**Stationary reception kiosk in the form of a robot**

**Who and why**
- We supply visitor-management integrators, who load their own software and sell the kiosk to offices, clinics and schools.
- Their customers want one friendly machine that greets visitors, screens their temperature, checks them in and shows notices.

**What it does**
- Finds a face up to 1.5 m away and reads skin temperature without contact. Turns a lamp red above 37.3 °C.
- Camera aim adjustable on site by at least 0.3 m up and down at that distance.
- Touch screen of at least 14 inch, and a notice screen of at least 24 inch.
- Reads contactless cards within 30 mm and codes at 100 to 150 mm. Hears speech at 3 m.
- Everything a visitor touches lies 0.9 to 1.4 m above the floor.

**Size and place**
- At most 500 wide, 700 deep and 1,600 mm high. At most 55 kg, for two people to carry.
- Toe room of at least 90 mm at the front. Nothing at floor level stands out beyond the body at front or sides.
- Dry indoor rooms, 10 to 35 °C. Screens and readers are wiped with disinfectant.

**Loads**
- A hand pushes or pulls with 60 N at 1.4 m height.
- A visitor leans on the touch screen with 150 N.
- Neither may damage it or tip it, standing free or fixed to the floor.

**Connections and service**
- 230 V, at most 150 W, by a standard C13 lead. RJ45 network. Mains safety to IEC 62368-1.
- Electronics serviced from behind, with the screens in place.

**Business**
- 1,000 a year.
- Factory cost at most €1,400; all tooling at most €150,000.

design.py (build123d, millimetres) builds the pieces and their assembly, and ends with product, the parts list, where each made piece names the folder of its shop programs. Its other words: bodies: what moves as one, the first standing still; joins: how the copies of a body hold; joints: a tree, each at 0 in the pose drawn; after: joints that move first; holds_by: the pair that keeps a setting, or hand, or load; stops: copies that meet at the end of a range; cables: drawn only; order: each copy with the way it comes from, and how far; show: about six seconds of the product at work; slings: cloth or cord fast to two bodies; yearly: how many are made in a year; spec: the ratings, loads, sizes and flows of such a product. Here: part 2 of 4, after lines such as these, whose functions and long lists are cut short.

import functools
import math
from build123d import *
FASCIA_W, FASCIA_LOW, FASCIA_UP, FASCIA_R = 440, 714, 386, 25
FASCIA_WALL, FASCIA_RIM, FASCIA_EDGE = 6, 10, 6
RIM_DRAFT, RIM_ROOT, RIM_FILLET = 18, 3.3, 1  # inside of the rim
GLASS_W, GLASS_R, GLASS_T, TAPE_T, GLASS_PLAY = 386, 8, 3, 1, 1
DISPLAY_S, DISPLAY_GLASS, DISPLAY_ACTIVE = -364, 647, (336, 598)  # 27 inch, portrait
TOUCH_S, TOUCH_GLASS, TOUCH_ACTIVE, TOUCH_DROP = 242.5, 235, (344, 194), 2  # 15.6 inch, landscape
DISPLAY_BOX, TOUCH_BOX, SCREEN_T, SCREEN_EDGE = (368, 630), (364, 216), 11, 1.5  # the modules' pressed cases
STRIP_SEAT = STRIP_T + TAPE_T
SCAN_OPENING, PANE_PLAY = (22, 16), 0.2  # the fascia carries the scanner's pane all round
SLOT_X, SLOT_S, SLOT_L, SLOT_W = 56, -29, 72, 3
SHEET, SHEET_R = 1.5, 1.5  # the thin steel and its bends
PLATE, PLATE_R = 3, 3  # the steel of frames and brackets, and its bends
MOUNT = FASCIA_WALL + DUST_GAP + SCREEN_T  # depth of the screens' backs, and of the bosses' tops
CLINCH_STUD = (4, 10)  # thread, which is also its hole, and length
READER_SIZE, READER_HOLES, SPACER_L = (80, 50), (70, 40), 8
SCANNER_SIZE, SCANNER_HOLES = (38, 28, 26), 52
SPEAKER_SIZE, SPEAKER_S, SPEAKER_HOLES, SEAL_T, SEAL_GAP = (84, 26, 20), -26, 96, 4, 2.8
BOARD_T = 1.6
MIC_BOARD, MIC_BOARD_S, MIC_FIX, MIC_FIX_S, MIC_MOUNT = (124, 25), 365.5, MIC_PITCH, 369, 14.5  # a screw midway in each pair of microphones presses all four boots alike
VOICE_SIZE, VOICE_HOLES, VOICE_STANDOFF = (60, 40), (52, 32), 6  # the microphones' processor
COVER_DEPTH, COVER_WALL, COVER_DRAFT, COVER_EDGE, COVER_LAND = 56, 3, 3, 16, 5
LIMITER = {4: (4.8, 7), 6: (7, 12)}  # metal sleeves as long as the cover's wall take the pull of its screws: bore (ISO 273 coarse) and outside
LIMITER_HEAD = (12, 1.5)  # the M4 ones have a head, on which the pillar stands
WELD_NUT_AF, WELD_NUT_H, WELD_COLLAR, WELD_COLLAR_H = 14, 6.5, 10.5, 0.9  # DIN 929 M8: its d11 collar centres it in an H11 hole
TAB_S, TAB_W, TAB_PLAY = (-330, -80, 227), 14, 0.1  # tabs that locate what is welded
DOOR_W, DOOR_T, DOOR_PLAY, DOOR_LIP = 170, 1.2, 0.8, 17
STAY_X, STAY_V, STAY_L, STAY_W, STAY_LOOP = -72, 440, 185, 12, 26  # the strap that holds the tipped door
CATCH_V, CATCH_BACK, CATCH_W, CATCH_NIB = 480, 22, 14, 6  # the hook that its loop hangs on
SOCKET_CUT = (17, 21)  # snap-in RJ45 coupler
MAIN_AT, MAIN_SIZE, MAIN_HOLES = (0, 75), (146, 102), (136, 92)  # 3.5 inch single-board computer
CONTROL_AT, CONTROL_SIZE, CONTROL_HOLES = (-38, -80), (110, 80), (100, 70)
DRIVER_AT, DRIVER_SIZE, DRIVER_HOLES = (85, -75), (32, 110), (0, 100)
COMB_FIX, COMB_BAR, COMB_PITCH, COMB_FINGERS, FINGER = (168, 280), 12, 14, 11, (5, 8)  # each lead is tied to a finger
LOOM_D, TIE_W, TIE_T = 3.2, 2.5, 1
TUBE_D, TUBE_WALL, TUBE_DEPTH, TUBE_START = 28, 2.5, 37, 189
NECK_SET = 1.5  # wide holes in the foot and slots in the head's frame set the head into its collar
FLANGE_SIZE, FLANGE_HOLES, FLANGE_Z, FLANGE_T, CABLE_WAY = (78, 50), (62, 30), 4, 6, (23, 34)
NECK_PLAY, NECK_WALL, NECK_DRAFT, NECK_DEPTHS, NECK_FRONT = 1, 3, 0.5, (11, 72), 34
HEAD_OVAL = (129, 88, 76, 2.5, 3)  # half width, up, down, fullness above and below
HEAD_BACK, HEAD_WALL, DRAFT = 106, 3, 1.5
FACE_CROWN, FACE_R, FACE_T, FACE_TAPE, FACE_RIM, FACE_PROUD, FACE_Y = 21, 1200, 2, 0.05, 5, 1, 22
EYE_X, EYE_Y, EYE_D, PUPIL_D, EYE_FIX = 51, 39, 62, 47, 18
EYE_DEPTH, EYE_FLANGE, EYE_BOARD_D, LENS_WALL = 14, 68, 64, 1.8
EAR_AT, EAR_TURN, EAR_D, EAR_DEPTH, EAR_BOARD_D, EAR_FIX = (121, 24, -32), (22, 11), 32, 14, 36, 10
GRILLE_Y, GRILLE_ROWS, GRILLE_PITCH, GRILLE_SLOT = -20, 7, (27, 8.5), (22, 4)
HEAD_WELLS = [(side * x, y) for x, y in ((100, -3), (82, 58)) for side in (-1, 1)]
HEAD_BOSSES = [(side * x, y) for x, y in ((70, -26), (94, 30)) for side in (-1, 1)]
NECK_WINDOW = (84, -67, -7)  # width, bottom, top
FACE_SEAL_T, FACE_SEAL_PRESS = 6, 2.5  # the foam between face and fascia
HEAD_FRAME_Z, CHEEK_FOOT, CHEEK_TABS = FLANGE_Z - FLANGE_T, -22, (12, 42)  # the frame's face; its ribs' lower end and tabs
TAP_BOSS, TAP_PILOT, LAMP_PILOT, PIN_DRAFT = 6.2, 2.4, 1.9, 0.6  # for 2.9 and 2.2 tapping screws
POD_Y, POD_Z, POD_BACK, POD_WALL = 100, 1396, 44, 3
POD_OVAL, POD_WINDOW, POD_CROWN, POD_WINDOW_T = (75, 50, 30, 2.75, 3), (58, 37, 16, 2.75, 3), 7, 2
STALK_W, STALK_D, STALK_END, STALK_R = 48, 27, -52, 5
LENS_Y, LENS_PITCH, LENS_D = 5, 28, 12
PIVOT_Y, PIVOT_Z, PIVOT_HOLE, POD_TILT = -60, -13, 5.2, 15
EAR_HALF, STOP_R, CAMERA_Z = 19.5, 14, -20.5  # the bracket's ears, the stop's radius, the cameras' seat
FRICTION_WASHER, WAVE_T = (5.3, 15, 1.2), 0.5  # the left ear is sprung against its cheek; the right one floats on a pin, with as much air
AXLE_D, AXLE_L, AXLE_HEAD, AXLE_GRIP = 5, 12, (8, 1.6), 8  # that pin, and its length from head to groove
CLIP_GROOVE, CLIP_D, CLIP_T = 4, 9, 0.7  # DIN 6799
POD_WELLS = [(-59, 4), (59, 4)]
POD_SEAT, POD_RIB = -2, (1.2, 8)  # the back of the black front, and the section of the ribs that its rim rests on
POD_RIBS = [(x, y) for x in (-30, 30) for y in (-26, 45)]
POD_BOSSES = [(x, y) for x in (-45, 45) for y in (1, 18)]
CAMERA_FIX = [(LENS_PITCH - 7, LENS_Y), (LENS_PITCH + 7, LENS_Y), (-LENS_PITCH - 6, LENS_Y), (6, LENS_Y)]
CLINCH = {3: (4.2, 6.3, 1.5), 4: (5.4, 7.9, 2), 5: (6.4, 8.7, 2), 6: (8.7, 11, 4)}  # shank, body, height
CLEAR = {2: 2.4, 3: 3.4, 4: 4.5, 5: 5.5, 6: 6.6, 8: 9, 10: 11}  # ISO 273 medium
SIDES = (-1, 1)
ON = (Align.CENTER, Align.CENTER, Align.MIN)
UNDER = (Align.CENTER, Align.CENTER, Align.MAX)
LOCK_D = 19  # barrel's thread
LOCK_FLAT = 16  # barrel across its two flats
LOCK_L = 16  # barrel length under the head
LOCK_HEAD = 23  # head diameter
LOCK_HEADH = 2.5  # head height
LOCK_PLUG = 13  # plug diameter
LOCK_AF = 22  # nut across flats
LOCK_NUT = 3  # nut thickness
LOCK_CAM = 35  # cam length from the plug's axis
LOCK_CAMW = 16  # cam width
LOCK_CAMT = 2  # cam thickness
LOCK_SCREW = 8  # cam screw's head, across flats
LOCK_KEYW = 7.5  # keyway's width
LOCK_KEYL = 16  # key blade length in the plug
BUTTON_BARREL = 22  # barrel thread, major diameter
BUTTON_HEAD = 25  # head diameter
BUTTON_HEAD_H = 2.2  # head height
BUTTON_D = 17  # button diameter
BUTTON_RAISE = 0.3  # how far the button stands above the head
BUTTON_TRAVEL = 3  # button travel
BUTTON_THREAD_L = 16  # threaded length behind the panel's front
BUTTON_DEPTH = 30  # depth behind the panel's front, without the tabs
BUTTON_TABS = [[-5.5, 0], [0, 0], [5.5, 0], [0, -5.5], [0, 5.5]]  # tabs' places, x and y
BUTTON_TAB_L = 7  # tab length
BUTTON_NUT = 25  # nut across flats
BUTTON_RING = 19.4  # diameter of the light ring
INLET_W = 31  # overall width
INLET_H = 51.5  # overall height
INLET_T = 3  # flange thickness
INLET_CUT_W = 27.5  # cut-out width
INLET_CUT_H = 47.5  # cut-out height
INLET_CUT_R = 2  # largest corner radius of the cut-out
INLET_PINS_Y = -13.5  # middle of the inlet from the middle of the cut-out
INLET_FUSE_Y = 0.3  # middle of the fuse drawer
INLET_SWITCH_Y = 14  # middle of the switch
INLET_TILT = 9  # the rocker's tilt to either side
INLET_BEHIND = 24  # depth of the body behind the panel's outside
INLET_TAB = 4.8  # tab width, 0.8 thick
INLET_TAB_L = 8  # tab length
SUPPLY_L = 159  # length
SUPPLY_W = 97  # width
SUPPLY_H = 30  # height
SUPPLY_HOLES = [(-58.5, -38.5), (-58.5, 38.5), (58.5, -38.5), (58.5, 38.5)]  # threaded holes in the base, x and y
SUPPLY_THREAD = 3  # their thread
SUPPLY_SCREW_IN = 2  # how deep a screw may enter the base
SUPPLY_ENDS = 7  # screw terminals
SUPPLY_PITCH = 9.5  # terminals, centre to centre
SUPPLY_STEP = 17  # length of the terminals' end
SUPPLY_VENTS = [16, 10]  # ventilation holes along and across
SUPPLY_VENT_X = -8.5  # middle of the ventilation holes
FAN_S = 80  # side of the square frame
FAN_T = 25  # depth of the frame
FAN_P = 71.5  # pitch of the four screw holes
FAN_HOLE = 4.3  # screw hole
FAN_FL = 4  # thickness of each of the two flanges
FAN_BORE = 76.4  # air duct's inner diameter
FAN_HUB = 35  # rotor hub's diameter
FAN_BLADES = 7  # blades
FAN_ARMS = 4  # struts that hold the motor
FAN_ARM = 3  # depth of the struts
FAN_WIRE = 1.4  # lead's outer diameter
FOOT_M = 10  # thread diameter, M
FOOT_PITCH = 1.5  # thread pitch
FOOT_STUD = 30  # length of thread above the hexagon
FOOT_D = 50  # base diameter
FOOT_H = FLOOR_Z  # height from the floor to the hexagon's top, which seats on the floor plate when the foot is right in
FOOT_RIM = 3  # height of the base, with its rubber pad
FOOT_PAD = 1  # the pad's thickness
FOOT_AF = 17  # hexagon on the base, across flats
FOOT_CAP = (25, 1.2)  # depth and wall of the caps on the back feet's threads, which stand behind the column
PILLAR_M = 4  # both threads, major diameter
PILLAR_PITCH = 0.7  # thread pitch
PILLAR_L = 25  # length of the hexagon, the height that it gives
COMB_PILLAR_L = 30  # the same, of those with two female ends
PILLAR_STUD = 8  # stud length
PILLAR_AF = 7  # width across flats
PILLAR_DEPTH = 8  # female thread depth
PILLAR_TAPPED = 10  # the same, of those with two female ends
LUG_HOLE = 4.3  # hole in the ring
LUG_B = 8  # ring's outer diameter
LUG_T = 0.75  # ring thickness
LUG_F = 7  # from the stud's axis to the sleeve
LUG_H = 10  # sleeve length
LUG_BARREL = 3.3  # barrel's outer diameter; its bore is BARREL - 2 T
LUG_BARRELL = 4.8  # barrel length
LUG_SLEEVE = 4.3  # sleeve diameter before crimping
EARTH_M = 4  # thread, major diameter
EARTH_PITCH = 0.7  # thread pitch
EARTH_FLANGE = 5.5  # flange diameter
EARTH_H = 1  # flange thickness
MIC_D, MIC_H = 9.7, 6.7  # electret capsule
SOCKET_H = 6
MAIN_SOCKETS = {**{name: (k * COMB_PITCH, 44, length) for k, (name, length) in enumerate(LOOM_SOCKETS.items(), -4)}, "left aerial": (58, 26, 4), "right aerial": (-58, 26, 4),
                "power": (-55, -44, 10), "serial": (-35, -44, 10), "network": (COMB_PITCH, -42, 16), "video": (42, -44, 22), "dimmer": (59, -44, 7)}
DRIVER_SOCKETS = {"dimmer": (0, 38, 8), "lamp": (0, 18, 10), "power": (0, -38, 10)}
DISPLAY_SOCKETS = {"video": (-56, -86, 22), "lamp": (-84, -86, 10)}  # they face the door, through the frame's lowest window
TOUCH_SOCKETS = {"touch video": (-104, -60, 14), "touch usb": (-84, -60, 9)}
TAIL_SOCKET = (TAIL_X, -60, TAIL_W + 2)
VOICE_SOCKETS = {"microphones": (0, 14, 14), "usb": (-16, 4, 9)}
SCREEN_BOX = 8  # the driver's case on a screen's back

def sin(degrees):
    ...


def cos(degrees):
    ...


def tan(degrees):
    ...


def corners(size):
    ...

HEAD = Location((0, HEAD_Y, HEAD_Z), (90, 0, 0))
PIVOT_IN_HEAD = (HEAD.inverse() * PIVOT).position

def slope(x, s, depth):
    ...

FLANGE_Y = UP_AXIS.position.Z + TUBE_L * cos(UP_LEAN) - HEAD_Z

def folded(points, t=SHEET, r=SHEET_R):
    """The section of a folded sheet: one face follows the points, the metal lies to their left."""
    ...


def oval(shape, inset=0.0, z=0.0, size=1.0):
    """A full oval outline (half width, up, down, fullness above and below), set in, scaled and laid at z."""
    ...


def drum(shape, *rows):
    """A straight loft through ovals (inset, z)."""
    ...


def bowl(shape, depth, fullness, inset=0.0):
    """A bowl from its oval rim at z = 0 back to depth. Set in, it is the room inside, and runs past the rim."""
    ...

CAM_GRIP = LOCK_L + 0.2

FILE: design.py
def make_neck_flange():
    with BuildPart() as flange:
        with BuildSketch():
            RectangleRounded(FLANGE_SIZE[0], FLANGE_SIZE[1], 6)
            with Locations((0, 1)):
                Ellipse(CABLE_WAY[0] / 2, CABLE_WAY[1] / 2, mode=Mode.SUBTRACT)
            with GridLocations(*FLANGE_HOLES, 2, 2):
                Circle(2.5, mode=Mode.SUBTRACT)  # tapped M5
        extrude(amount=FLANGE_T)
    return flange.part


def neck_plane(s, depth, turn=0):
    return Plane(HEAD.inverse() * slope(0, s, depth) * Rot(turn, 0, 0))


def make_neck_collar():
    back = -24
    lean = (NECK_FRONT - back) * tan(NECK_DRAFT) + 0.02
    with BuildPart() as band:
        add(drum(HEAD_OVAL, (-NECK_PLAY - NECK_WALL, NECK_FRONT), (lean - NECK_PLAY - NECK_WALL, back)))
        add(drum(HEAD_OVAL, (0.2 - NECK_PLAY, NECK_FRONT + 1), (0.2 - NECK_PLAY - lean, back - 1)), mode=Mode.SUBTRACT)
        split(bisect_by=neck_plane(1, NECK_DEPTHS[0]), keep=Keep.BOTTOM)
        split(bisect_by=neck_plane(1, NECK_DEPTHS[1]), keep=Keep.TOP)
        split(bisect_by=neck_plane(FASCIA_UP + 1, 0, -90), keep=Keep.BOTTOM)
    return band.part


# ---------------------------------------------------------------- head

def sphere(below):
    """The sphere of the face, less so much, with its seam and poles away from the head."""
    return Location((0, FACE_Y, FACE_CROWN - FACE_R), (0, 90, 0)) * Solid.make_sphere(FACE_R - below)


def eye_place(side):
    toward = Vector(side * EYE_X, EYE_Y - FACE_Y, math.sqrt(FACE_R ** 2 - EYE_X ** 2 - (EYE_Y - FACE_Y) ** 2))
    return Plane(Vector(0, FACE_Y, FACE_CROWN - FACE_R) + toward, (toward.Z, 0, -toward.X), toward).location


def ear_place(side):
    yaw, pitch = EAR_TURN
    out = Vector(side * cos(yaw) * cos(pitch), sin(pitch), -sin(yaw) * cos(pitch))
    return Plane((side * EAR_AT[0], *EAR_AT[1:]), Vector(0, 1, 0).cross(out), out).location


def front_body(inset, start=0.0):
    top = FACE_CROWN + 2
    return drum(HEAD_OVAL, (inset + start * tan(DRAFT), start), (inset + top * tan(DRAFT), top)) & sphere(FACE_PROUD + inset)


def neck_window():
    width, bottom, top = NECK_WINDOW
    with BuildPart() as window:
        with BuildSketch(Plane.XY.offset(5)):
            with Locations((0, (bottom + top) / 2)):
                RectangleRounded(width, top - bottom, 6)
        extrude(amount=20, taper=-DRAFT)
    return window.part


def stalk_way():
    """The slot in the head's crown that the stalk swings in."""
    half, back = STALK_W / 2 + 0.8, 2 * PIVOT_IN_HEAD.Z + 2
    with BuildPart() as way:
        with BuildSketch(Plane.XZ.offset(-60)) as outline:
            Polygon((-half - 0.1, 1), (-half + 0.6, back), (half - 0.6, back), (half + 0.1, 1), align=None)
            fillet(outline.vertices().group_by(Axis.Y)[0], 3)
        extrude(amount=-80)
    return way.part


def tapping_boss(z0, z1):
    """A boss that stands from z0 back to its free end at z1, with a pilot hole down to the wall."""
    with BuildPart() as boss:
        with BuildSketch(Plane.XY.offset(z1)):
            Circle(TAP_BOSS / 2)
        extrude(amount=z0 - z1, taper=-PIN_DRAFT)
        with BuildSketch(Plane.XY.offset(z1)):
            Circle(TAP_PILOT / 2)
        extrude(amount=z0 - z1 - 1.5, taper=PIN_DRAFT, mode=Mode.SUBTRACT)
    return boss.part


def make_head_front():
    lip = HEAD_WALL / 2
    with BuildPart() as shell:
        add(front_body(0))
        fillet(shell.edges().filter_by(lambda e: e.bounding_box().min.Z > 5), 3)
        add(drum(HEAD_OVAL, (lip + 0.1, 0), (lip + 0.2, -2.5)))  # lip
        add(front_body(HEAD_WALL, -3), mode=Mode.SUBTRACT)
        add(drum(HEAD_OVAL, (FACE_RIM, 8), (FACE_RIM - 0.3, FACE_CROWN + 1)) - sphere(FACE_T + FACE_TAPE), mode=Mode.SUBTRACT)
        for x, y in HEAD_BOSSES:
            root = FACE_CROWN - (x * x + (y - FACE_Y) ** 2) / (2 * FACE_R) - FACE_PROUD - HEAD_WALL + 0.8
            with Locations((x, y)):
                add(tapping_boss(root, HEAD_FRAME_Z))
        with Locations(*[(side * EYE_X, EYE_Y, 8) for side in SIDES]):
            Cylinder(EYE_FLANGE / 2 + 0.8, 20, align=ON, mode=Mode.SUBTRACT)
        add(neck_window(), mode=Mode.SUBTRACT)
        with Locations((0, HEAD_OVAL[1], 0)):
            Box(STALK_W + 4, 20, 5, align=UNDER, mode=Mode.SUBTRACT)
    return shell.part


def make_face_plate():
    width, _, top = NECK_WINDOW
    with BuildPart() as face:
        add(drum(HEAD_OVAL, (FACE_RIM + 0.1, 8), (FACE_RIM + 0.4, FACE_CROWN + 1)) & sphere(0))
        fillet(face.edges().filter_by(lambda e: e.bounding_box().min.Z > 10), 0.8)
        add(sphere(FACE_T), mode=Mode.SUBTRACT)
        with BuildSketch():
            with Locations(*[(side * EYE_X, EYE_Y) for side in SIDES]):
                Circle(EYE_D / 2 + 0.25)
            with Locations((0, top)):
                RectangleRounded(width, HEAD_OVAL[2], 6, align=(Align.CENTER, Align.MAX))  # for the neck
        extrude(amount=FACE_CROWN + 1, mode=Mode.SUBTRACT)
    return face.part


FACE_SEAL = slope(0, FASCIA_UP - RIM_ROOT, FASCIA_RIM - FACE_SEAL_PRESS) * Rot(-90, 0, 0)


def make_face_seal():  # closes the housing's top; the fascia's rim presses into it
    face = FACE_SEAL.inverse() * HEAD * sphere(0)
    centre = face.position
    with BuildPart() as seal:
        with BuildSketch():
            RectangleRounded(2 * HEAD_OVAL[0], 30, 1, align=(Align.CENTER, Align.MIN))
            with Locations((0, centre.Y)):
                Circle(math.sqrt(FACE_R ** 2 - (centre.Z - FACE_SEAL_T / 2) ** 2), mode=Mode.SUBTRACT)  # its upper half lies on the face
        extrude(amount=FACE_SEAL_T, taper=DRAFT)
        add(face, mode=Mode.SUBTRACT)
    return seal.part


def well(z, bore, wall=0.0):
    """A screw's well that opens to the back from its floor at z; with a wall, the tube round it."""
    with BuildPart() as cone:
        with BuildSketch(Plane.XY.offset(z + wall)):
            Circle(bore / 2 + min(wall, 2))
        extrude(amount=-HEAD_BACK, taper=-PIN_DRAFT)
    return cone.part


GRILLE = [((k - (2 + row % 2) / 2) * GRILLE_PITCH[0], GRILLE_Y + row * GRILLE_PITCH[1]) for row in range(GRILLE_ROWS) for k in range(3 + row % 2)]
HEAD_WELL_Z = HEAD_FRAME_Z - PLATE - 2.5


def head_bowl(inset=0.0):
    return bowl(HEAD_OVAL, HEAD_BACK, 2, inset)


def head_rear_moulding():
    with BuildPart() as room:
        add(head_bowl(HEAD_WALL))
        with Locations(*HEAD_WELLS):
            add(well(HEAD_WELL_Z, 7, 2.5), mode=Mode.SUBTRACT)
    with BuildPart() as shell:
        add(head_bowl())
        add(room.part, mode=Mode.SUBTRACT)
        add(drum(HEAD_OVAL, (HEAD_WALL / 2 - 0.15, 1), (HEAD_WALL / 2, -2.8)), mode=Mode.SUBTRACT)  # for the front shell's lip
        with Locations(*HEAD_WELLS):
            add(well(HEAD_WELL_Z, 7), mode=Mode.SUBTRACT)
            Cylinder(CLEAR[3] / 2, 2 * abs(HEAD_WELL_Z) + 2, mode=Mode.SUBTRACT)
        with BuildSketch(Plane.XY.offset(-HEAD_BACK)):
            with Locations(*GRILLE):
                SlotOverall(*GRILLE_SLOT)
        extrude(amount=25, mode=Mode.SUBTRACT)
        add(stalk_way(), mode=Mode.SUBTRACT)
    return shell.part


def make_head_rear():
    with BuildPart() as shell:
        add(head_rear_moulding())
        with Locations(*[ear_place(side) for side in SIDES]):
            Cylinder(EAR_D / 2, 18, mode=Mode.SUBTRACT)
    return shell.part


def lamp_bosses(pitch, top, bottom):
    with BuildPart() as bosses:
        with BuildSketch(Plane.XY.offset(bottom)):
            with Locations((0, -pitch), (0, pitch)):
                Circle(2.4)
        extrude(amount=top - bottom, taper=-1)
    return bosses.part


EYE_SEAT = -FACE_T - 0.5
EYE_MIDDLE = (EYE_SEAT - EYE_DEPTH) / 2


def make_eye_ring():
    outer, inner, floor = EYE_D / 2, PUPIL_D / 2, EYE_SEAT - LENS_WALL
    skirt = EYE_BOARD_D / 2
    with BuildPart() as ring:
        with BuildSketch(Plane.XZ) as section:
            Polygon((0, floor), (inner + LENS_WALL, floor), (inner + LENS_WALL + 0.3, -LENS_WALL), (outer - LENS_WALL - 0.3, -LENS_WALL), (outer - LENS_WALL + 0.4, floor),
                    (skirt - LENS_WALL + 0.2, -EYE_DEPTH), (skirt - 0.2, -EYE_DEPTH), (skirt, floor), (EYE_FLANGE / 2, floor), (EYE_FLANGE / 2, EYE_SEAT),
                    (outer, EYE_SEAT), (outer - 0.1, 0), (inner + 0.1, 0), (inner, EYE_SEAT), (0, EYE_SEAT), align=None)
            fillet(section.vertices().group_by(Axis.Y)[-1], 0.5)
        revolve(axis=Axis.Z)
        add(lamp_bosses(EYE_FIX, floor, -EYE_DEPTH))
        for mouth in (EYE_SEAT, -EYE_DEPTH):  # pilots for the screws of pupil and board
            with BuildSketch(Plane.XY.offset(mouth)):
                with Locations((0, -EYE_FIX), (0, EYE_FIX)):
                    Circle(LAMP_PILOT / 2)
            extrude(amount=EYE_MIDDLE - mouth, taper=PIN_DRAFT, mode=Mode.SUBTRACT)
    return ring.part


def make_pupil():
    with BuildPart() as pupil:
        with BuildSketch():
            Circle(PUPIL_D / 2 - 0.15)
        extrude(amount=-EYE_SEAT, taper=DRAFT)
        with Locations((0, 0, -EYE_SEAT)):
            Cone(7, 7.5, 0.4, align=UNDER, mode=Mode.SUBTRACT)
            with Locations((0, -EYE_FIX), (0, EYE_FIX)):
                CounterBoreHole(CLEAR[2] / 2, 2.3, 1.2)
    return pupil.part


def make_ear_lens():
    outer, seat, skirt = EAR_D / 2 - 0.1, -HEAD_WALL - 4.5, EAR_BOARD_D / 2
    with BuildPart() as lens:
        with BuildSketch(Plane.XZ):
            with BuildLine():
                TangentArc((0, 1), (outer - 0.15, -0.5), tangent=(1, 0))
                Polyline((outer - 0.15, -0.5), (outer, seat), (skirt, seat), (skirt + 0.15, -EAR_DEPTH), (skirt - LENS_WALL + 0.15, -EAR_DEPTH),
                         (skirt - LENS_WALL, seat - LENS_WALL), (outer - LENS_WALL, seat - LENS_WALL), (outer - LENS_WALL - 0.15, -LENS_WALL - 0.2))
                TangentArc((0, 1 - LENS_WALL), (outer - LENS_WALL - 0.15, -LENS_WALL - 0.2), tangent=(1, 0))
                Line((0, 1 - LENS_WALL), (0, 1))
            make_face()
        revolve(axis=Axis.Z)
        add(lamp_bosses(EAR_FIX, -1, -EAR_DEPTH))
        with BuildSketch(Plane.XY.offset(-EAR_DEPTH)):
            with Locations((0, -EAR_FIX), (0, EAR_FIX)):
                Circle(LAMP_PILOT / 2)
        extrude(amount=EAR_DEPTH - 2, taper=PIN_DRAFT, mode=Mode.SUBTRACT)
    return lens.part


CHEEK_X = EAR_HALF + FRICTION_WASHER[2]  # one nylon washer lies between ears and cheeks, and the other gap takes up their tolerances
STOP_HEAD = 5.5  # an M3 socket head runs in the slot

CHEEK_TOP = PIVOT_IN_HEAD.Y - 12


def make_head_frame():
    neck = CHEEK_X + 3 * PLATE
    right = [(80, -46), (110, -12), (110, 18), (88, 65), (75, 65), (75, 16), (neck, 16), (neck, CHEEK_TOP)]
    with BuildPart() as frame:
        with BuildSketch(Plane.XY.offset(HEAD_FRAME_Z)) as outline:
            Polygon(*right, *[(-x, v) for x, v in right[::-1]], align=None)
            fillet(outline.vertices(), 4)
            with Locations((0, FLANGE_Y + 8)):  # the leads pass at a slant
                Ellipse(CABLE_WAY[0] / 2 + 1, CABLE_WAY[1] / 2 + 1, mode=Mode.SUBTRACT)
            with Locations((0, FLANGE_Y)), GridLocations(*FLANGE_HOLES, 2, 2):
                SlotCenterToCenter(2 * NECK_SET, CLEAR[5], rotation=90, mode=Mode.SUBTRACT)
            with Locations(*[(side * (CHEEK_X + PLATE / 2), y) for side in SIDES for y in CHEEK_TABS]):
                Rectangle(PLATE + 2 * TAB_PLAY, TAB_W + 2 * TAB_PLAY, mode=Mode.SUBTRACT)
            with Locations(*HEAD_BOSSES):
                Circle(CLEAR[3] / 2, mode=Mode.SUBTRACT)
            with Locations(*HEAD_WELLS):
                Circle(CLINCH[3][0] / 2, mode=Mode.SUBTRACT)
        extrude(amount=-PLATE)
    return frame.part


def make_pivot_cheek():  # it runs down the head's frame as a rib, past the neck's upper screws
    y, z, back = PIVOT_IN_HEAD.Y, PIVOT_IN_HEAD.Z, HEAD_FRAME_Z - PLATE
    with BuildPart() as cheek:
        with BuildSketch(Plane.YZ):
            Polygon((CHEEK_FOOT, back), (CHEEK_FOOT, back - 8), (y - 24, z - 11), (y - 10, z - 11), (y, z - 7), (y, z + 7), (CHEEK_TOP, back), align=None)
            with Locations(*[(at, back) for at in CHEEK_TABS]):
                Rectangle(TAB_W, PLATE - 0.5, align=(Align.CENTER, Align.MIN))
            with Locations((y, z)):
                Circle(7)
                Circle(PIVOT_HOLE / 2, mode=Mode.SUBTRACT)
                SlotArc(Edge.make_circle(STOP_R, start_angle=180 - POD_TILT + 0.6, end_angle=180 + POD_TILT - 0.6), STOP_HEAD + 0.3, mode=Mode.SUBTRACT)
        extrude(amount=PLATE)
    return cheek.part


# ---------------------------------------------------------------- camera pod

def stalk(inset, front, back, end=STALK_END):
    """The stalk, which flares into the pod's underside, from z = front to back."""
    neck, top, flare, wires = 1.2 - POD_OVAL[2] - STALK_R, 12 - POD_OVAL[2], STALK_R + inset, []
    for z in (front, back):
        lean = abs(z) * tan(DRAFT)
        half = STALK_W / 2 - inset - lean
        arc = [(half + flare * (1 - cos(turn)), neck + flare * sin(turn) + lean) for turn in (0, 30, 60)]
        wing = (arc[2][0] + 6, arc[2][1] + 6 * tan(30))
        right = [Vector(x, y, z) for x, y in ((half, end + lean), *arc, wing, (wing[0], top))]
        left = [Vector(-p.X, p.Y, z) for p in right[::-1]]
        ring, edges, k = right + left + right[:1], [], 0
        while k < len(ring) - 1:
            curved = k in (1, 8)
            edges.append(Edge.make_three_point_arc(*ring[k:k + 3]) if curved else Edge.make_line(*ring[k:k + 2]))
            k += 1 + curved
        wires.append(Wire(edges))
    return Solid.make_loft(wires, ruled=True)


def pod_bowl(inset=0.0):
    return bowl(POD_OVAL, POD_BACK, 3, inset)


POD_WELL_Z = -10


def make_pod_shell():
    with BuildPart() as room:
        add(pod_bowl(POD_WALL))
        add(stalk(POD_WALL, 1, POD_WALL - STALK_D, STALK_END - 5))
        with Locations(*POD_WELLS):
            add(well(POD_WELL_Z, 6.5, 2.5), mode=Mode.SUBTRACT)
        with BuildSketch(Plane.XY.offset(CAMERA_Z - PLATE)):
            with Locations(*POD_BOSSES):
                Circle(TAP_BOSS / 2)
        extrude(amount=-POD_BACK, taper=-PIN_DRAFT, mode=Mode.SUBTRACT)
        with BuildSketch(Plane.XY.offset(POD_SEAT)):
            with Locations(*POD_RIBS):
                Rectangle(*POD_RIB)
        extrude(amount=-POD_BACK, taper=-PIN_DRAFT, mode=Mode.SUBTRACT)
    with BuildPart() as shell:
        add(pod_bowl())
        add(stalk(0, 0, -STALK_D))
        add(room.part, mode=Mode.SUBTRACT)
        with Locations(*POD_WELLS):
            add(well(POD_WELL_Z, 6.5), mode=Mode.SUBTRACT)
            Cylinder(CLEAR[3] / 2, 2 * abs(POD_WELL_Z) + 2, mode=Mode.SUBTRACT)
        with BuildSketch(Plane.XY.offset(CAMERA_Z - PLATE)):
            with Locations(*POD_BOSSES):
                Circle(TAP_PILOT / 2)
        extrude(amount=-12, taper=PIN_DRAFT, mode=Mode.SUBTRACT)
    return shell.part


def bezel(inset):
    """The pod's black front as a solid, swelling from the rim to the window; set in, the room behind it."""
    rim = [v - POD_WALL - 0.25 for v in POD_OVAL[:3]]
    rows = []
    for turn in (0, 18, 36, 54, 72, 90):
        part = 1 - cos(turn)
        shape = [a + (b + 1.2 - a) * (0.25 * turn / 90 + 0.75 * part) for a, b in zip(rim, POD_WINDOW)]
        rows.append(oval((*shape, *POD_OVAL[3:]), inset * (1 - 0.8 * part), POD_SEAT - 0.2 * bool(inset) + (POD_CROWN - POD_SEAT - inset * 1.6) * sin(turn) * (0.85 + 0.15 * turn / 90)))
    return Solid.make_loft(rows)


def make_pod_front():
    seat = POD_CROWN - POD_WINDOW_T
    with BuildPart() as front:
        add(bezel(0))
        add(stalk(POD_WALL + 0.25, 0.5, POD_SEAT))
        add(bezel(2.5), mode=Mode.SUBTRACT)
        add(drum(POD_WINDOW, (-0.2, seat), (-0.3, POD_CROWN + 1)), mode=Mode.SUBTRACT)
        with Locations(*POD_WELLS):
            add(tapping_boss(3.5, POD_WELL_Z + 2.5))
        with Locations(*[(k * LENS_PITCH, LENS_Y) for k in (-1, 0, 1)]):
            Cylinder(LENS_D / 2 + 1, 2 * POD_CROWN, mode=Mode.SUBTRACT)
    return front.part


def make_pod_window():
    with BuildPart() as window:
        with BuildSketch():
            add(Face(oval(POD_WINDOW)))
            with Locations(*[(k * LENS_PITCH, LENS_Y) for k in (-1, 0, 1)]):
                Circle(LENS_D / 2 + 0.6, mode=Mode.SUBTRACT)  # open holes: acrylic would blind the thermal camera
        extrude(amount=POD_WINDOW_T)
    return window.part


def make_camera_bracket():
    back, tail, low, high, tip = CAMERA_Z - PLATE, EAR_HALF - PLATE - PLATE_R, PIVOT_Y - STOP_R - 6, -8, PIVOT_Z + 7
    right = [(tail, low), (tail, high + 4), (51, high + 4), (51, 25)]
    with BuildPart() as bracket:
        with BuildSketch(Plane.XZ.offset(-high)):  # the ears run up the stalk as ribs
            add(folded([(-EAR_HALF, tip), (-EAR_HALF, back), (EAR_HALF, back), (EAR_HALF, tip)], PLATE, PLATE_R))
        extrude(amount=high - low)
        with BuildSketch(Plane.YZ):
            Polygon((PIVOT_Y + 7, tip), (high, tip - 5), (high, tip), align=None)
        extrude(amount=EAR_HALF, both=True, mode=Mode.SUBTRACT)
        with BuildSketch(Plane.YZ):
            with Locations((PIVOT_Y, PIVOT_Z)):
                Circle(PIVOT_HOLE / 2)
            with Locations((PIVOT_Y - STOP_R, PIVOT_Z)):
                Circle(CLINCH[3][0] / 2)
        extrude(amount=EAR_HALF, both=True, mode=Mode.SUBTRACT)
        with BuildSketch(Plane.XY.offset(back)) as outline:
            Polygon(*right, *[(-x, y) for x, y in right[::-1]], align=None)
            fillet(outline.vertices().filter_by(lambda v: v.Y > low + 1), 3)
            with Locations(*POD_BOSSES):
                Circle(CLEAR[3] / 2, mode=Mode.SUBTRACT)
            with Locations(*CAMERA_FIX):
                Circle(CLEAR[2] / 2, mode=Mode.SUBTRACT)
        extrude(amount=PLATE)
    return bracket.part


# ---------------------------------------------------------------- circuit boards

def board(size, holes, hole):
    with BuildPart() as bare:
        with BuildSketch():
            RectangleRounded(*size, 3) if isinstance(size, tuple) else Circle(size / 2)
            with Locations(*holes):
                Circle(hole / 2, mode=Mode.SUBTRACT)
        extrude(amount=BOARD_T)
    return bare.part


MIC_BOARD_HOLES = [(side * MIC_FIX, MIC_FIX_S - MIC_BOARD_S) for side in SIDES]
EYE_HOLES, EAR_HOLES = [(0, side * EYE_FIX) for side in SIDES], [(0, side * EAR_FIX) for side in SIDES]


def make_control_board():
    return board(CONTROL_SIZE, corners(CONTROL_HOLES), 3.2)


def make_microphone_board():
    return board(MIC_BOARD, MIC_BOARD_HOLES, 4.3)


def make_eye_board():
    return board(EYE_BOARD_D, EYE_HOLES, 2.2)


def make_ear_board():
    return board(EAR_BOARD_D, EAR_HOLES, 2.2)


# ---------------------------------------------------------------- bought units

def make_lock_barrel():
    with BuildPart() as barrel:
        Cylinder(LOCK_D / 2, LOCK_L, align=UNDER)
        Box(LOCK_D, LOCK_FLAT, 2 * LOCK_L, mode=Mode.INTERSECT)
        Cylinder(LOCK_HEAD / 2, LOCK_HEADH, align=ON)
        chamfer(barrel.edges().group_by(Axis.Z)[-1], 0.4 * LOCK_HEADH)
        Cylinder(LOCK_PLUG / 2 + 0.05, 3 * LOCK_L, mode=Mode.SUBTRACT)
    return barrel.part


def make_lock_plug():
    with BuildPart() as plug:
        with Locations((0, 0, LOCK_HEADH)):
            Cylinder(LOCK_PLUG / 2, LOCK_HEADH + CAM_GRIP, align=UNDER)
            Box(2.3, LOCK_KEYW + 0.3, 2 * LOCK_KEYL + 1, mode=Mode.SUBTRACT)  # keyway
    return plug.part


def make_lock_cam():
    root = -CAM_GRIP  # the cam's near side
    with BuildPart() as cam:
        with BuildSketch(Plane.XY.offset(root)) as outline:
            Circle(LOCK_CAMW / 2)
            Rectangle(LOCK_CAM, LOCK_CAMW, align=(Align.MIN, Align.CENTER))
            fillet(outline.vertices().group_by(Axis.X)[-1], 3)
        extrude(amount=-LOCK_CAMT)
        with BuildSketch(Plane.XY.offset(root)):
            RegularPolygon(LOCK_SCREW / 2, 6, major_radius=False)
        extrude(amount=-5.5)  # the cam's screw
    return cam.part


def make_lock_nut():
    with BuildPart() as nut:
        with BuildSketch(Plane.XY.offset(-DOOR_T - LOCK_NUT)):
            RegularPolygon(LOCK_AF / 2, 6, major_radius=False)
            Circle(LOCK_D / 2 + 0.05, mode=Mode.SUBTRACT)
        extrude(amount=LOCK_NUT)
    return nut.part

def make_button_body():
    with BuildPart() as body:
        with Locations((0, 0, BUTTON_HEAD_H / 2)):
            Cylinder(BUTTON_HEAD / 2, BUTTON_HEAD_H)
        chamfer(body.edges().sort_by(Axis.Z)[-1], 0.8)
        with Locations((0, 0, -BUTTON_THREAD_L / 2)):
            Cylinder(BUTTON_BARREL / 2, BUTTON_THREAD_L)
        with Locations((0, 0, -BUTTON_DEPTH / 2)):
            Cylinder(BUTTON_BARREL / 2 - 1, BUTTON_DEPTH)  # plastic switch block
        with Locations(*[(x, y, -BUTTON_DEPTH - BUTTON_TAB_L / 2) for x, y in BUTTON_TABS]):
            Box(0.5, 2.8, BUTTON_TAB_L)
        with Locations(*[Location((x, y, -BUTTON_DEPTH - BUTTON_TAB_L + 2), (0, 90, 0)) for x, y in BUTTON_TABS]):
            Cylinder(0.6, 1, mode=Mode.SUBTRACT)
        with Locations((0, 0, BUTTON_HEAD_H)):
            Cylinder(BUTTON_RING / 2, 0.5, mode=Mode.SUBTRACT)  # light ring round the button
        with Locations((0, 0, BUTTON_HEAD_H - 2.6 - BUTTON_TRAVEL)):
            Cylinder(BUTTON_D / 2 + 0.1, 9, align=ON, mode=Mode.SUBTRACT)
    return body.part


def make_button():
    with BuildPart() as button:
        with Locations((0, 0, BUTTON_HEAD_H - 2.5)):
            Cylinder(BUTTON_D / 2, 2.5 + BUTTON_RAISE, align=ON)
        fillet(button.edges().sort_by(Axis.Z)[-1], 0.25)
    return button.part


def make_button_nut():
    with BuildPart() as nut:
        with BuildSketch(Plane.XY.offset(-SHEET)):
            RegularPolygon(BUTTON_NUT / 2, 6, major_radius=False)
            Circle(BUTTON_BARREL / 2 + 0.04, mode=Mode.SUBTRACT)
        extrude(amount=-3)
    return nut.part


def make_inlet():
    floor = INLET_T - 16.5  # the pins stand on it
    with BuildPart() as inlet:
        with BuildSketch():
            RectangleRounded(INLET_W, INLET_H, 2)
        extrude(amount=INLET_T)
        with BuildSketch():
            RectangleRounded(INLET_CUT_W - 0.4, INLET_CUT_H - 0.4, INLET_CUT_R + 0.3)
        extrude(amount=-INLET_BEHIND)
        with BuildSketch(Plane.XY.offset(INLET_T)):
            with Locations((0, INLET_PINS_Y)):
                Polygon((-12.3, -8.3), (12.3, -8.3), (12.3, 3.3), (7.3, 8.3), (-7.3, 8.3), (-12.3, 3.3), align=None)
        extrude(amount=-16.5, mode=Mode.SUBTRACT)
        with Locations((-7, INLET_PINS_Y - 2, floor - 0.5), (7, INLET_PINS_Y - 2, floor - 0.5), (0, INLET_PINS_Y + 2, floor - 0.5)):
            Box(2, 4, 15.5, align=ON)
        with Locations((-7, INLET_PINS_Y - 2, -INLET_BEHIND), (7, INLET_PINS_Y - 2, -INLET_BEHIND), (0, INLET_PINS_Y + 2, -INLET_BEHIND), *[(x, INLET_SWITCH_Y + y, -INLET_BEHIND) for x in (-4, 4) for y in (-3.5, 3.5)]):
            Box(0.8, INLET_TAB, 2 * INLET_TAB_L)
        with Locations((0, INLET_SWITCH_Y, INLET_T)):
            Box(19.2, 13, 18, mode=Mode.SUBTRACT)  # the rocker's well
        for side in SIDES:  # snaps that spring out behind the panel
            with BuildSketch(Plane.XZ):
                Polygon((side * (INLET_CUT_W / 2 - 0.5), -SHEET - 0.1), (side * (INLET_CUT_W / 2 + 1), -SHEET - 0.1), (side * (INLET_CUT_W / 2 - 0.5), -SHEET - 7), align=None)
            extrude(amount=4, both=True)
        with BuildSketch(Plane.XY.offset(INLET_T)):
            with Locations((0, INLET_FUSE_Y)):
                Rectangle(24, 8)
                Rectangle(23, 7, mode=Mode.SUBTRACT)
            with Locations((0, INLET_FUSE_Y - 3)):
                Rectangle(7, 2)  # notch to pull the fuse's drawer out
        extrude(amount=-1.5, mode=Mode.SUBTRACT)
    return inlet.part


def make_inlet_rocker():
    with BuildPart() as rocker:
        with BuildSketch(Plane.XZ):
            Polygon((-8.8, 3.2), (0, 1.8), (8.8, 3.2), (8.2, -3), (-8.2, -3), align=None)
        extrude(amount=6.3, both=True)
    return rocker.part.moved(Location((0, INLET_SWITCH_Y, INLET_T - 1), (0, -INLET_TILT, 0)))


def make_supply():
    edge = SUPPLY_L / 2 - SUPPLY_STEP  # the cover ends here, the terminals begin
    side = -SUPPLY_W / 2 + 3 + SUPPLY_ENDS * SUPPLY_PITCH / 2  # middle of the terminals
    with BuildPart() as supply:
        with Locations((-SUPPLY_STEP / 2, 0, 0)):
            Box(SUPPLY_L - SUPPLY_STEP, SUPPLY_W, SUPPLY_H, align=ON)
        Box(SUPPLY_L, SUPPLY_W, 1.5, align=ON)
        with Locations((edge + SUPPLY_STEP / 2 - 1, side, 0)):
            Box(SUPPLY_STEP - 2, SUPPLY_ENDS * SUPPLY_PITCH + 1.5, SUPPLY_H - 13, align=ON)
        with Locations(*[(edge + SUPPLY_STEP / 2 - 1, side + (k - SUPPLY_ENDS / 2) * SUPPLY_PITCH, 0) for k in range(SUPPLY_ENDS + 1)]):
            Box(SUPPLY_STEP - 2, 1.5, SUPPLY_H - 5, align=ON)
        with Locations(*[(edge + SUPPLY_STEP / 2, side + (k + 0.5 - SUPPLY_ENDS / 2) * SUPPLY_PITCH, SUPPLY_H - 13) for k in range(SUPPLY_ENDS)]):
            Cylinder(SUPPLY_PITCH * 0.35, 2.5, align=ON)  # terminal screws
        with Locations(*[(edge + SUPPLY_STEP / 2, side + (k + 0.5 - SUPPLY_ENDS / 2) * SUPPLY_PITCH, SUPPLY_H - 10.5) for k in range(SUPPLY_ENDS)]):
            Box(SUPPLY_PITCH * 0.6, 1, 1.6, mode=Mode.SUBTRACT)
        with Locations(Location((edge, SUPPLY_W / 2 - 5, SUPPLY_H / 2), (0, 90, 0))):
            Cylinder(2.5, 4, align=ON)  # trims the output voltage
        with Locations((SUPPLY_VENT_X, 0, SUPPLY_H)):
            with GridLocations(8, 8, *SUPPLY_VENTS):
                Cylinder(2.5, 2, mode=Mode.SUBTRACT)
        with Locations(*[(x, y, 0) for x, y in SUPPLY_HOLES]):
            Cylinder(SUPPLY_THREAD / 2, SUPPLY_SCREW_IN, align=ON, mode=Mode.SUBTRACT)
    return supply.part


def make_terminal_cover():
    edge = SUPPLY_L / 2 - SUPPLY_STEP
    with BuildPart() as cover:
        with Locations((edge + 0.3, -SUPPLY_W / 2 + 3 + SUPPLY_ENDS * SUPPLY_PITCH / 2, SUPPLY_H - 0.5)):
            Box(SUPPLY_STEP - 0.3, SUPPLY_ENDS * SUPPLY_PITCH + 1.5, 1.2, align=(Align.MIN, Align.CENTER, Align.MAX))
        with Locations((SUPPLY_L / 2, -SUPPLY_W / 2 + 3 + SUPPLY_ENDS * SUPPLY_PITCH / 2, SUPPLY_H - 0.5)):
            Box(1.2, SUPPLY_ENDS * SUPPLY_PITCH + 1.5, 7, align=(Align.MAX, Align.CENTER, Align.MAX))
    return cover.part


def make_fan_frame():
    with BuildPart() as frame:
        with BuildSketch(Plane.XY, Plane.XY.offset(FAN_T - FAN_FL)):
            RectangleRounded(FAN_S, FAN_S, (FAN_S - FAN_P) * 0.42)
        extrude(amount=FAN_FL)
        with Locations((0, 0, FAN_T / 2)):
            Cylinder(FAN_S / 2 - 0.2, FAN_T)
            Cylinder(FAN_BORE / 2, FAN_T, mode=Mode.SUBTRACT)
        with Locations((0, 0, FAN_ARM / 2)):
            Cylinder(FAN_HUB / 2, FAN_ARM)  # motor's base, with the circuit board inside
        reach = (FAN_BORE + 1 - FAN_HUB) / 2 + 1
        for k in range(FAN_ARMS):
            with Locations(Location((0, 0, 0), (0, 0, 360 / FAN_ARMS * k - 90)) * Location((FAN_HUB / 2 - 1 + reach / 2, 0, FAN_ARM / 2))):
                Box(reach, 2 * FAN_WIRE + 1.4, FAN_ARM)
        with Locations(*[(x, y, FAN_T / 2) for x in (-FAN_P / 2, FAN_P / 2) for y in (-FAN_P / 2, FAN_P / 2)]):
            Cylinder(FAN_HOLE / 2 + 1.6, FAN_T)  # ribs between the flanges
            Cylinder(FAN_HOLE / 2, FAN_T, mode=Mode.SUBTRACT)
        with Locations((0, -FAN_HUB / 2 + 1 - FAN_S / 2, FAN_WIRE / 2)):
            Box(2 * FAN_WIRE + 0.1, FAN_S, FAN_WIRE + 0.1, mode=Mode.SUBTRACT)  # the leads' channel, out through the flange
    return frame.part


def make_fan_rotor():
    low, high = FAN_ARM + 0.4, FAN_T - 0.5
    tall, tip = high - low - 0.8, FAN_BORE / 2 - 0.012 * FAN_S - 0.1
    with BuildPart() as blade:
        for r, lean in ((FAN_HUB / 2 - 0.6, 48), (tip + 2, 28)):
            c, s = cos(lean), sin(lean)
            half = tall / s / 2 * 0.94
            with BuildSketch(Plane((r, 0, (low + high) / 2), (0, c, s), (1, 0, 0))):
                with BuildLine():
                    ThreePointArc((-half, 0), (0, half * 0.14 + 0.5 + FAN_S / 150), (half, 0))
                    ThreePointArc((half, 0), (0, half * 0.14), (-half, 0))
                make_face()
        loft()
        with Locations((0, 0, (low + high) / 2)):
            Cylinder(tip, high - low, mode=Mode.INTERSECT)
    with BuildPart() as rotor:
        with Locations((0, 0, (low + high) / 2)):
            Cylinder(FAN_HUB / 2, high - low)
        fillet(rotor.edges().group_by(Axis.Z)[-1], FAN_HUB * 0.04)
        for k in range(FAN_BLADES):
            add(blade.part.rotate(Axis.Z, 360 / FAN_BLADES * k))
    return rotor.part


def make_foot_stud():
    with BuildPart() as stud:
        Cylinder(FOOT_M / 2, FOOT_STUD, align=ON)
        chamfer(stud.edges().sort_by(Axis.Z)[-1], FOOT_PITCH * 0.6)
        with BuildSketch():
            RegularPolygon(FOOT_AF / 2, 6, major_radius=False)
        extrude(amount=FOOT_RIM - FOOT_H)
        with Locations((0, 0, FOOT_PAD - FOOT_H)):
            Cylinder(FOOT_D / 2, FOOT_RIM - FOOT_PAD, align=ON)
        chamfer(stud.edges().filter_by(GeomType.CIRCLE).group_by(SortBy.RADIUS)[-1].sort_by(Axis.Z)[-1], 1)
    return stud.part


def make_foot_base():
    with BuildPart() as base:
        with Locations((0, 0, -FOOT_H)):
            Cylinder(FOOT_D / 2, FOOT_PAD, align=ON)
    return base.part


def make_stud_cap():
    depth, wall = FOOT_CAP
    with BuildPart() as cap:
        Cylinder(FOOT_M / 2 + wall, depth + wall, align=ON)
        fillet(cap.edges().group_by(Axis.Z)[-1], 1)
        Cylinder(FOOT_M / 2, depth, align=ON, mode=Mode.SUBTRACT)
    return cap.part


def pillar_body(length):
    with BuildPart() as body:
        Cylinder(0.59 * PILLAR_AF, length, align=ON)
        chamfer(body.edges().filter_by(GeomType.CIRCLE), 0.08 * PILLAR_AF)  # turned ends, which cut the hexagon's corners
        with BuildSketch():
            RegularPolygon(PILLAR_AF / 2, 6, major_radius=False, rotation=30)
        extrude(amount=length, mode=Mode.INTERSECT)
    return body.part


def make_comb_pillar():
    with BuildPart() as standoff:
        add(pillar_body(COMB_PILLAR_L))
        with Locations((0, 0, 0), (0, 0, COMB_PILLAR_L - PILLAR_TAPPED)):
            Cylinder(PILLAR_M / 2, PILLAR_TAPPED, align=ON, mode=Mode.SUBTRACT)
    return standoff.part


def make_pillar():
    with BuildPart() as standoff:
        add(pillar_body(PILLAR_L))
        with Locations((0, 0, PILLAR_L)):
            Cylinder(PILLAR_M / 2, PILLAR_DEPTH, align=UNDER, mode=Mode.SUBTRACT)  # female thread, at its major diameter
        Cylinder(PILLAR_M / 2 - 0.65 * PILLAR_PITCH, 1.5 * PILLAR_PITCH, align=UNDER)  # undercut
        with Locations((0, 0, -1.5 * PILLAR_PITCH)):
            Cylinder(PILLAR_M / 2, PILLAR_STUD - 1.5 * PILLAR_PITCH, align=UNDER)  # stud
        chamfer(standoff.edges().group_by(Axis.Z)[0], 0.6 * PILLAR_PITCH)
    return standoff.part


def make_lug():
    with BuildPart() as terminal:
        with BuildSketch():
            Circle(LUG_B / 2)
            with Locations((LUG_F / 2 - 0.1, 0)):
                Rectangle(LUG_F - 0.2, 0.85 * LUG_BARREL)  # the neck, which runs into the barrel
            Circle(LUG_HOLE / 2, mode=Mode.SUBTRACT)
        extrude(amount=LUG_T)
        with BuildSketch(Plane.YZ.offset(LUG_F - 0.8)):
            with Locations((0, LUG_BARREL / 2)):
                Circle(LUG_BARREL / 2)
                Circle(LUG_BARREL / 2 - LUG_T, mode=Mode.SUBTRACT)
        extrude(amount=LUG_BARRELL)
    return terminal.part


def make_lug_sleeve():
    with BuildPart() as sleeve:
        with BuildSketch(Plane.YZ.offset(LUG_F)):
            with Locations((0, LUG_BARREL / 2)):
                Circle(LUG_SLEEVE / 2)
                Circle(LUG_BARREL / 2 + 0.03, mode=Mode.SUBTRACT)
        extrude(amount=LUG_H)
        fillet(sleeve.edges().filter_by(GeomType.CIRCLE).group_by(Axis.X)[-1].sort_by(SortBy.RADIUS)[-1], 0.2)
    return sleeve.part


def make_weld_stud(length):
    with BuildPart() as stud:
        Cylinder(EARTH_FLANGE / 2, EARTH_H, align=ON)
        chamfer(stud.edges().group_by(Axis.Z)[-1], 0.25 * EARTH_H)
        Cylinder(EARTH_M / 2 - 0.33 * EARTH_PITCH, 2, align=ON)  # plain neck, where the rolled thread runs out
        with Locations((0, 0, 2)):
            Cylinder(EARTH_M / 2, length - 2, align=ON)  # the thread, at its major diameter
        chamfer(stud.edges().group_by(Axis.Z)[-1], 0.6 * EARTH_PITCH)
    return stud.part


def sockets(table, z):
    """The keyed sockets of a bought unit, standing on z."""
    with BuildPart() as row:
        for x, y, length in table.values():
            with Locations((x, y, z)):
                Box(length, 6, SOCKET_H, align=ON)
            with Locations((x, y, z + SOCKET_H)):
                Box(length - 1.6, 4.4, 0.5, align=UNDER, mode=Mode.SUBTRACT)
    return row.part


def chassis(box, active, drop, driver, table):
    """A display module's case; z = 0 is its back."""
    with BuildPart() as case:
        with BuildSketch():
            RectangleRounded(*box, 3)
        extrude(amount=SCREEN_T)
        fillet(case.edges().group_by(Axis.Z)[0], SCREEN_EDGE)
        with Locations((0, -drop, SCREEN_T)):
            Box(active[0] + 4 + 2 * GLASS_PLAY, active[1] + 4 + 2 * GLASS_PLAY, 2, align=UNDER, mode=Mode.SUBTRACT)
        with Locations(driver[:2]):
            Box(*driver[2:], SCREEN_BOX, align=UNDER)
        add(sockets(table, SCREEN_BOX).mirror(Plane.XY))
    return case.part


def slab(size, t, r=0.5):
    with BuildPart() as flat:
        with BuildSketch():
            RectangleRounded(*size, r)
        extrude(amount=t)
    return flat.part


def make_display_chassis():
    return chassis(DISPLAY_BOX, DISPLAY_ACTIVE, 0, (0, DISPLAY_SOCKETS["video"][1], 220, 70), DISPLAY_SOCKETS)


def make_touch_chassis():
    return chassis(TOUCH_BOX, TOUCH_ACTIVE, TOUCH_DROP, (-108, -45, 84, 60), {**TOUCH_SOCKETS, "sensor": TAIL_SOCKET})


def make_display_panel():
    return slab((DISPLAY_ACTIVE[0] + 4, DISPLAY_ACTIVE[1] + 4), 2, 0.1)


def make_touch_panel():
    return slab((TOUCH_ACTIVE[0] + 4, TOUCH_ACTIVE[1] + 4), 2, 0.1)


def make_display_glass():
    return slab((GLASS_W, DISPLAY_GLASS), GLASS_T, GLASS_R)


def make_touch_glass():
    return slab((GLASS_W, TOUCH_GLASS), GLASS_T, GLASS_R)


def make_aerial():
    return slab((18, 70), 1, 2)


def make_main_board():
    with BuildPart() as computer:
        add(board(MAIN_SIZE, corners(MAIN_HOLES), 3.2))
        add(sockets(MAIN_SOCKETS, BOARD_T))
        with Locations((38, -8, BOARD_T), (38, 12, BOARD_T)):
            Box(14, 11, 1.2, align=ON)  # memory
        with Locations((-45, -4, BOARD_T)):
            Box(30, 40, 4, align=ON)  # 4G modem
        with Locations((0, 0, BOARD_T)):
            Box(27, 27, 2, align=ON)  # processor
    return computer.part


def make_heat_sink():
    with BuildPart() as sink:
        Box(45, 45, 3, align=ON)
        with GridLocations(5.4, 0, 9, 1):
            Box(1.8, 45, 14, align=ON)
    return sink.part


def make_backlight_driver():
    with BuildPart() as driver:
        add(board(DRIVER_SIZE, corners(DRIVER_HOLES), 3.2))
        add(sockets(DRIVER_SOCKETS, BOARD_T))
        with Locations((0, -2, BOARD_T)):
            Box(12, 12, 7, align=ON)  # choke
        with Locations((-6, -20, BOARD_T), (6, -20, BOARD_T)):
            Cylinder(4, 10, align=ON)
    return driver.part


def make_voice_processor():
    with BuildPart() as voice:
        add(board(VOICE_SIZE, corners(VOICE_HOLES), 3.2))
        add(sockets(VOICE_SOCKETS, BOARD_T))
        with Locations((4, -6, BOARD_T)):
            Box(10, 10, 1, align=ON)  # signal processor
        with Locations((4, 5, BOARD_T)):
            Box(5, 5, 1, align=ON)  # four-channel converter
    return voice.part


def make_card_reader():
    with BuildPart() as reader:
        add(board(READER_SIZE, corners(READER_HOLES), 3.2))
        with BuildSketch(Plane.XY.offset(BOARD_T)):
            RectangleRounded(60, 42, 8)
            RectangleRounded(52, 34, 4, mode=Mode.SUBTRACT)
        extrude(amount=2)  # coil
        with Locations((0, 12, 0)):
            Box(12, 6, SOCKET_H, align=UNDER)
    return reader.part


def eared(size, front, pitch):
    """A module that hangs in the reader bridge by two ears behind it; z = 0 is the bridge's back."""
    with BuildPart() as module:
        with BuildSketch(Plane.XY.offset(front)):
            RectangleRounded(*size[:2], 2)
        extrude(amount=-size[2])
        with BuildSketch():
            SlotCenterToCenter(pitch, 9)
            with GridLocations(pitch, 0, 2, 1):
                Circle(CLEAR[3] / 2, mode=Mode.SUBTRACT)
        extrude(amount=-2)
        with Locations((0, 0, front - size[2])):
            Box(9, 6, SOCKET_H, align=UNDER)  # socket
    return module.part


SCANNER_FRONT, SPEAKER_FRONT = MOUNT + SHEET - FASCIA_WALL - 0.5, MOUNT + SHEET - FASCIA_WALL - SEAL_GAP


def make_scanner():
    nose, (width, height) = MOUNT + SHEET - STRIP_SEAT - 0.5, SCAN_OPENING
    with BuildPart() as scanner:
        add(eared(SCANNER_SIZE, SCANNER_FRONT, SCANNER_HOLES))
        with BuildSketch():
            RectangleRounded(width - 1, height - 1, 3.5)
        extrude(amount=nose)
        with BuildSketch(Plane.XY.offset(nose)):
            RectangleRounded(width - 3, height - 3, 2.5)
        extrude(amount=-3, mode=Mode.SUBTRACT)
        with Locations((0, 3.5, nose - 3)):
            Box(14, 4, 2.5, align=ON)  # lamp
        with Locations((0, -2.5, nose - 3)):
            Cylinder(3, 2.5, align=ON)  # lens
    return scanner.part


def make_speaker():
    with BuildPart() as speaker:
        add(eared(SPEAKER_SIZE, SPEAKER_FRONT, SPEAKER_HOLES))
        with BuildSketch(Plane.XY.offset(SPEAKER_FRONT)):
            with Locations((0, SLOT_S - SPEAKER_S)):
                SlotOverall(SLOT_L, SLOT_W + 4)
        extrude(amount=-4, mode=Mode.SUBTRACT)
    return speaker.part


def camera(body, lenses, holes):
    """A camera module on the bracket; z = 0 is its back."""
    x, width, height, depth = body
    long = POD_CROWN - 1 - CAMERA_Z
    with BuildPart() as module:
        with BuildSketch():
            with Locations((x, LENS_Y)):
                RectangleRounded(width, height, 2)
        extrude(amount=depth)
        with Locations(*[(at, LENS_Y, 0) for at in lenses]):
            Cylinder(LENS_D / 2, long, align=ON)  # M12 lens
        with Locations(*[(at, LENS_Y, long) for at in lenses]):
            Cone(2.5, LENS_D / 2 - 1, 1.5, align=UNDER, mode=Mode.SUBTRACT)
        with Locations(*holes):
            Cylinder(1, 5, align=ON, mode=Mode.SUBTRACT)  # tapped M2
    return module.part


def make_thermal_camera():
    return camera((LENS_PITCH, 21, 21, 18), [LENS_PITCH], CAMERA_FIX[:2])


def make_face_camera():
    return camera((-LENS_PITCH / 2, 52, 20, 10), [-LENS_PITCH, 0], CAMERA_FIX[2:])


def make_microphone():
    with BuildPart() as capsule:
        Cylinder(MIC_D / 2, MIC_H, align=ON)
        fillet(capsule.edges().group_by(Axis.Z)[-1], 0.25)
        with Locations((0, 0, MIC_H)):
            Cylinder(0.6, 1, mode=Mode.SUBTRACT)
    return capsule.part


def make_network_socket():
    width, height = SOCKET_CUT
    with BuildPart() as socket:
        Box(width + 4, height + 4, 2, align=ON)
        Box(width - 0.3, height - 0.3, 30, align=UNDER)
        with Locations((0, 0, 2)):
            Box(11.9, 8.3, 14, align=UNDER, mode=Mode.SUBTRACT)  # RJ45, IEC 60603-7
        for side in SIDES:  # snaps
            with BuildSketch(Plane.XZ):
                Polygon(*[(side * (width / 2 + x), -SHEET - z) for x, z in ((-0.5, 0.1), (0.7, 0.1), (-0.5, 7))], align=None)
            extrude(amount=4, both=True)
    return socket.part


def make_door_stay():  # an eyelet on the door's stud, and a sewn loop that lifts off its hook
    near, far, top = -DOOR_T - EARTH_H - 0.5, -CATCH_BACK - PLATE / 2, CATCH_V + CATCH_W / 2
    bottom = (STAY_V + top + math.pi * (near - far) / 2 - STAY_L) / 2
    with BuildPart() as stay:
        with BuildSketch(Plane.YZ):
            with Locations((bottom, (near + far) / 2)):
                for grow, mode in ((1, Mode.ADD), (-1, Mode.SUBTRACT)):
                    Circle((near - far + grow) / 2, mode=mode)
                Rectangle(40, 40, align=(Align.MIN, Align.CENTER), mode=Mode.SUBTRACT)
            for v, z in ((STAY_V + 8, near), (top - STAY_LOOP, far)):
                with Locations((bottom, z)):
                    Rectangle(v - bottom, 1, align=(Align.MIN, Align.CENTER))
            with Locations((top - STAY_LOOP / 2, far)):
                RectangleRounded(STAY_LOOP + 2, PLATE + 3, 1.5)
                RectangleRounded(STAY_LOOP, PLATE + 1, 0.5, mode=Mode.SUBTRACT)
        extrude(amount=STAY_W / 2, both=True)
        with Locations((0, STAY_V, near)):
            Cylinder(LUG_HOLE / 2, 1, mode=Mode.SUBTRACT)
    return stay.part


def make_cable_tie():  # round a comb's finger and the lead that lies on it
    with BuildPart() as tie:
        with BuildSketch(Plane.XZ) as loop:
            Rectangle(FINGER[0], SHEET, align=(Align.CENTER, Align.MIN))
            with Locations((0, SHEET)):
                Trapezoid(FINGER[0], LOOM_D, 75, align=(Align.CENTER, Align.MIN))
            held = loop.sketch_local
            offset(amount=TIE_T)
            add(held, mode=Mode.SUBTRACT)
        extrude(amount=TIE_W / 2, both=True)
        Box(5, 4.7, 3.6, align=UNDER)  # head
    return tie.part


def make_tube_bush():
    bore = TUBE_D / 2 - TUBE_WALL
    with BuildPart() as bush:
        Cylinder(bore, 10, align=ON)
        Cylinder(TUBE_D / 2, 2, align=UNDER)
        Cylinder(bore - 2, 20, mode=Mode.SUBTRACT)
        fillet(bush.edges().group_by(Axis.Z)[0], 0.9)
    return bush.part


# ---------------------------------------------------------------- fasteners

SCREW_HEADS = {"ISO4762": {3: (5.5, 3), 8: (13, 8)}, "ISO7380": {4: (7.6, 2.2), 5: (9.5, 2.75), 6: (10.5, 3.3)},
               "ISO7045": {2: (4, 1.6), 3: (5.6, 2.4), 4: (8, 3.1)}, "TAPPING": {2.2: (4.2, 1.8), 2.9: (5.5, 2.4)}}


@functools.cache
def make_screw(kind, d, length):
    across, high = SCREW_HEADS[kind][d]
    with BuildPart() as screw:
        Cylinder(across / 2, high, align=ON)
        fillet(screw.edges().sort_by(Axis.Z)[-1], high * {"ISO4762": 0.1, "ISO7380": 0.8}.get(kind, 0.55))
        Cylinder(d / 2, length, align=UNDER)
        chamfer(screw.edges().sort_by(Axis.Z)[0], d * (0.35 if kind == "TAPPING" else 0.1))
        with BuildSketch(Plane.XY.offset(high)):
            if kind in ("ISO4762", "ISO7380"):
                RegularPolygon(d * (0.38 if kind == "ISO4762" else 0.32), 6, major_radius=False)
            else:
                Rectangle(d, d / 4)
                Rectangle(d / 4, d)
        extrude(amount=-high * 0.55, mode=Mode.SUBTRACT)
    return screw.part


@functools.cache
def make_ring(bore, outside, high):
    """A washer, spacer or standoff."""
    with BuildPart() as ring:
        Cylinder(outside / 2, high, align=ON)
        Cylinder(bore / 2, high, align=ON, mode=Mode.SUBTRACT)
    return ring.part


@functools.cache
def make_nut(d, flats, high, collar=0):
    with BuildPart() as nut:
        with BuildSketch():
            RegularPolygon(flats / 2, 6, major_radius=False)
        extrude(amount=high)
        if collar:
            Cylinder(flats / 2 - 0.3, high + collar, align=ON)
        Cylinder(d / 2, high + collar, align=ON, mode=Mode.SUBTRACT)
    return nut.part


def make_weld_nut():  # as welded, its three projections melted flat
    with BuildPart() as nut:
        with BuildSketch():
            RegularPolygon(WELD_NUT_AF / 2, 6, major_radius=False)
        extrude(amount=WELD_NUT_H - WELD_COLLAR_H)
        Cylinder(WELD_COLLAR / 2 - 0.05, WELD_COLLAR_H, align=UNDER)
        Cylinder(4, 2 * WELD_NUT_H, mode=Mode.SUBTRACT)
    return nut.part


def make_headed_limiter():  # its knurl is left off
    bore, outside = LIMITER[4]
    with BuildPart() as limiter:
        Cylinder(outside / 2, COVER_WALL, align=ON)
        chamfer(limiter.edges().sort_by(Axis.Z)[-1], 0.3)
        Cylinder(LIMITER_HEAD[0] / 2, LIMITER_HEAD[1], align=UNDER)
        Cylinder(bore / 2, 2 * COVER_WALL, mode=Mode.SUBTRACT)
    return limiter.part


def make_limiter():  # its knurl is left off
    with BuildPart() as limiter:
        add(make_ring(*LIMITER[6], COVER_WALL))
        chamfer(limiter.edges().filter_by(GeomType.CIRCLE).group_by(SortBy.RADIUS)[-1], 0.3)
    return limiter.part


def make_clinch_stud():
    with BuildPart() as stud:
        Cylinder(CLINCH_STUD[0] / 2, CLINCH_STUD[1], align=ON)
        chamfer(stud.edges().sort_by(Axis.Z)[-1], 0.45)
    return stud.part


def make_pivot_pin():
    with BuildPart() as pin:
        Cylinder(AXLE_D / 2, AXLE_L, align=UNDER)
        Cylinder(AXLE_HEAD[0] / 2, AXLE_HEAD[1], align=ON)
        chamfer([pin.edges().sort_by(Axis.Z)[k] for k in (0, -1)], 0.6)
        with Locations((0, 0, -AXLE_GRIP - CLIP_T - 0.05)):
            add(make_ring(CLIP_GROOVE, 2 * AXLE_D, CLIP_T + 0.05), mode=Mode.SUBTRACT)
    return pin.part


def make_pivot_clip():
    with BuildPart() as clip:
        with BuildSketch():
            Circle(CLIP_D / 2)
            Circle(CLIP_GROOVE / 2, mode=Mode.SUBTRACT)
            Rectangle(CLIP_D, 0.835 * CLIP_GROOVE, align=(Align.MIN, Align.CENTER), mode=Mode.SUBTRACT)
        extrude(amount=CLIP_T)
    return clip.part


def flanged_hexagon(flats, high, flange, edge):
    with BuildPart() as head:
        with BuildSketch():
            RegularPolygon(flats / 2, 6, major_radius=False)
        extrude(amount=high)
        Cylinder(flange / 2, edge, align=ON)
        with Locations((0, 0, edge)):
            Cone(flange / 2, flats / 2, 0.22 * (flange - flats), align=ON)
    return head.part


def make_flange_nut():  # M4; the teeth under its flange are left off
    with BuildPart() as nut:
        add(flanged_hexagon(7, 4.6, 10, 0.8))
        Cylinder(2, 4.6, align=ON, mode=Mode.SUBTRACT)
    return nut.part


def make_flange_bolt():  # DIN 6921 M5 x 10
    with BuildPart() as bolt:
        add(flanged_hexagon(8, 5.4, 11.8, 1))
        Cylinder(2.5, 10, align=UNDER)
        chamfer(bolt.edges().sort_by(Axis.Z)[0], 0.6)
    return bolt.part


@functools.cache
def make_clinch_nut(d):
    shank, body, high = CLINCH[d]
    with BuildPart() as nut:
        Cylinder(body / 2, high, align=ON)
        Cylinder(shank / 2, 0.9, align=UNDER)
        Cylinder(d / 2, 4 * high, mode=Mode.SUBTRACT)
    return nut.part
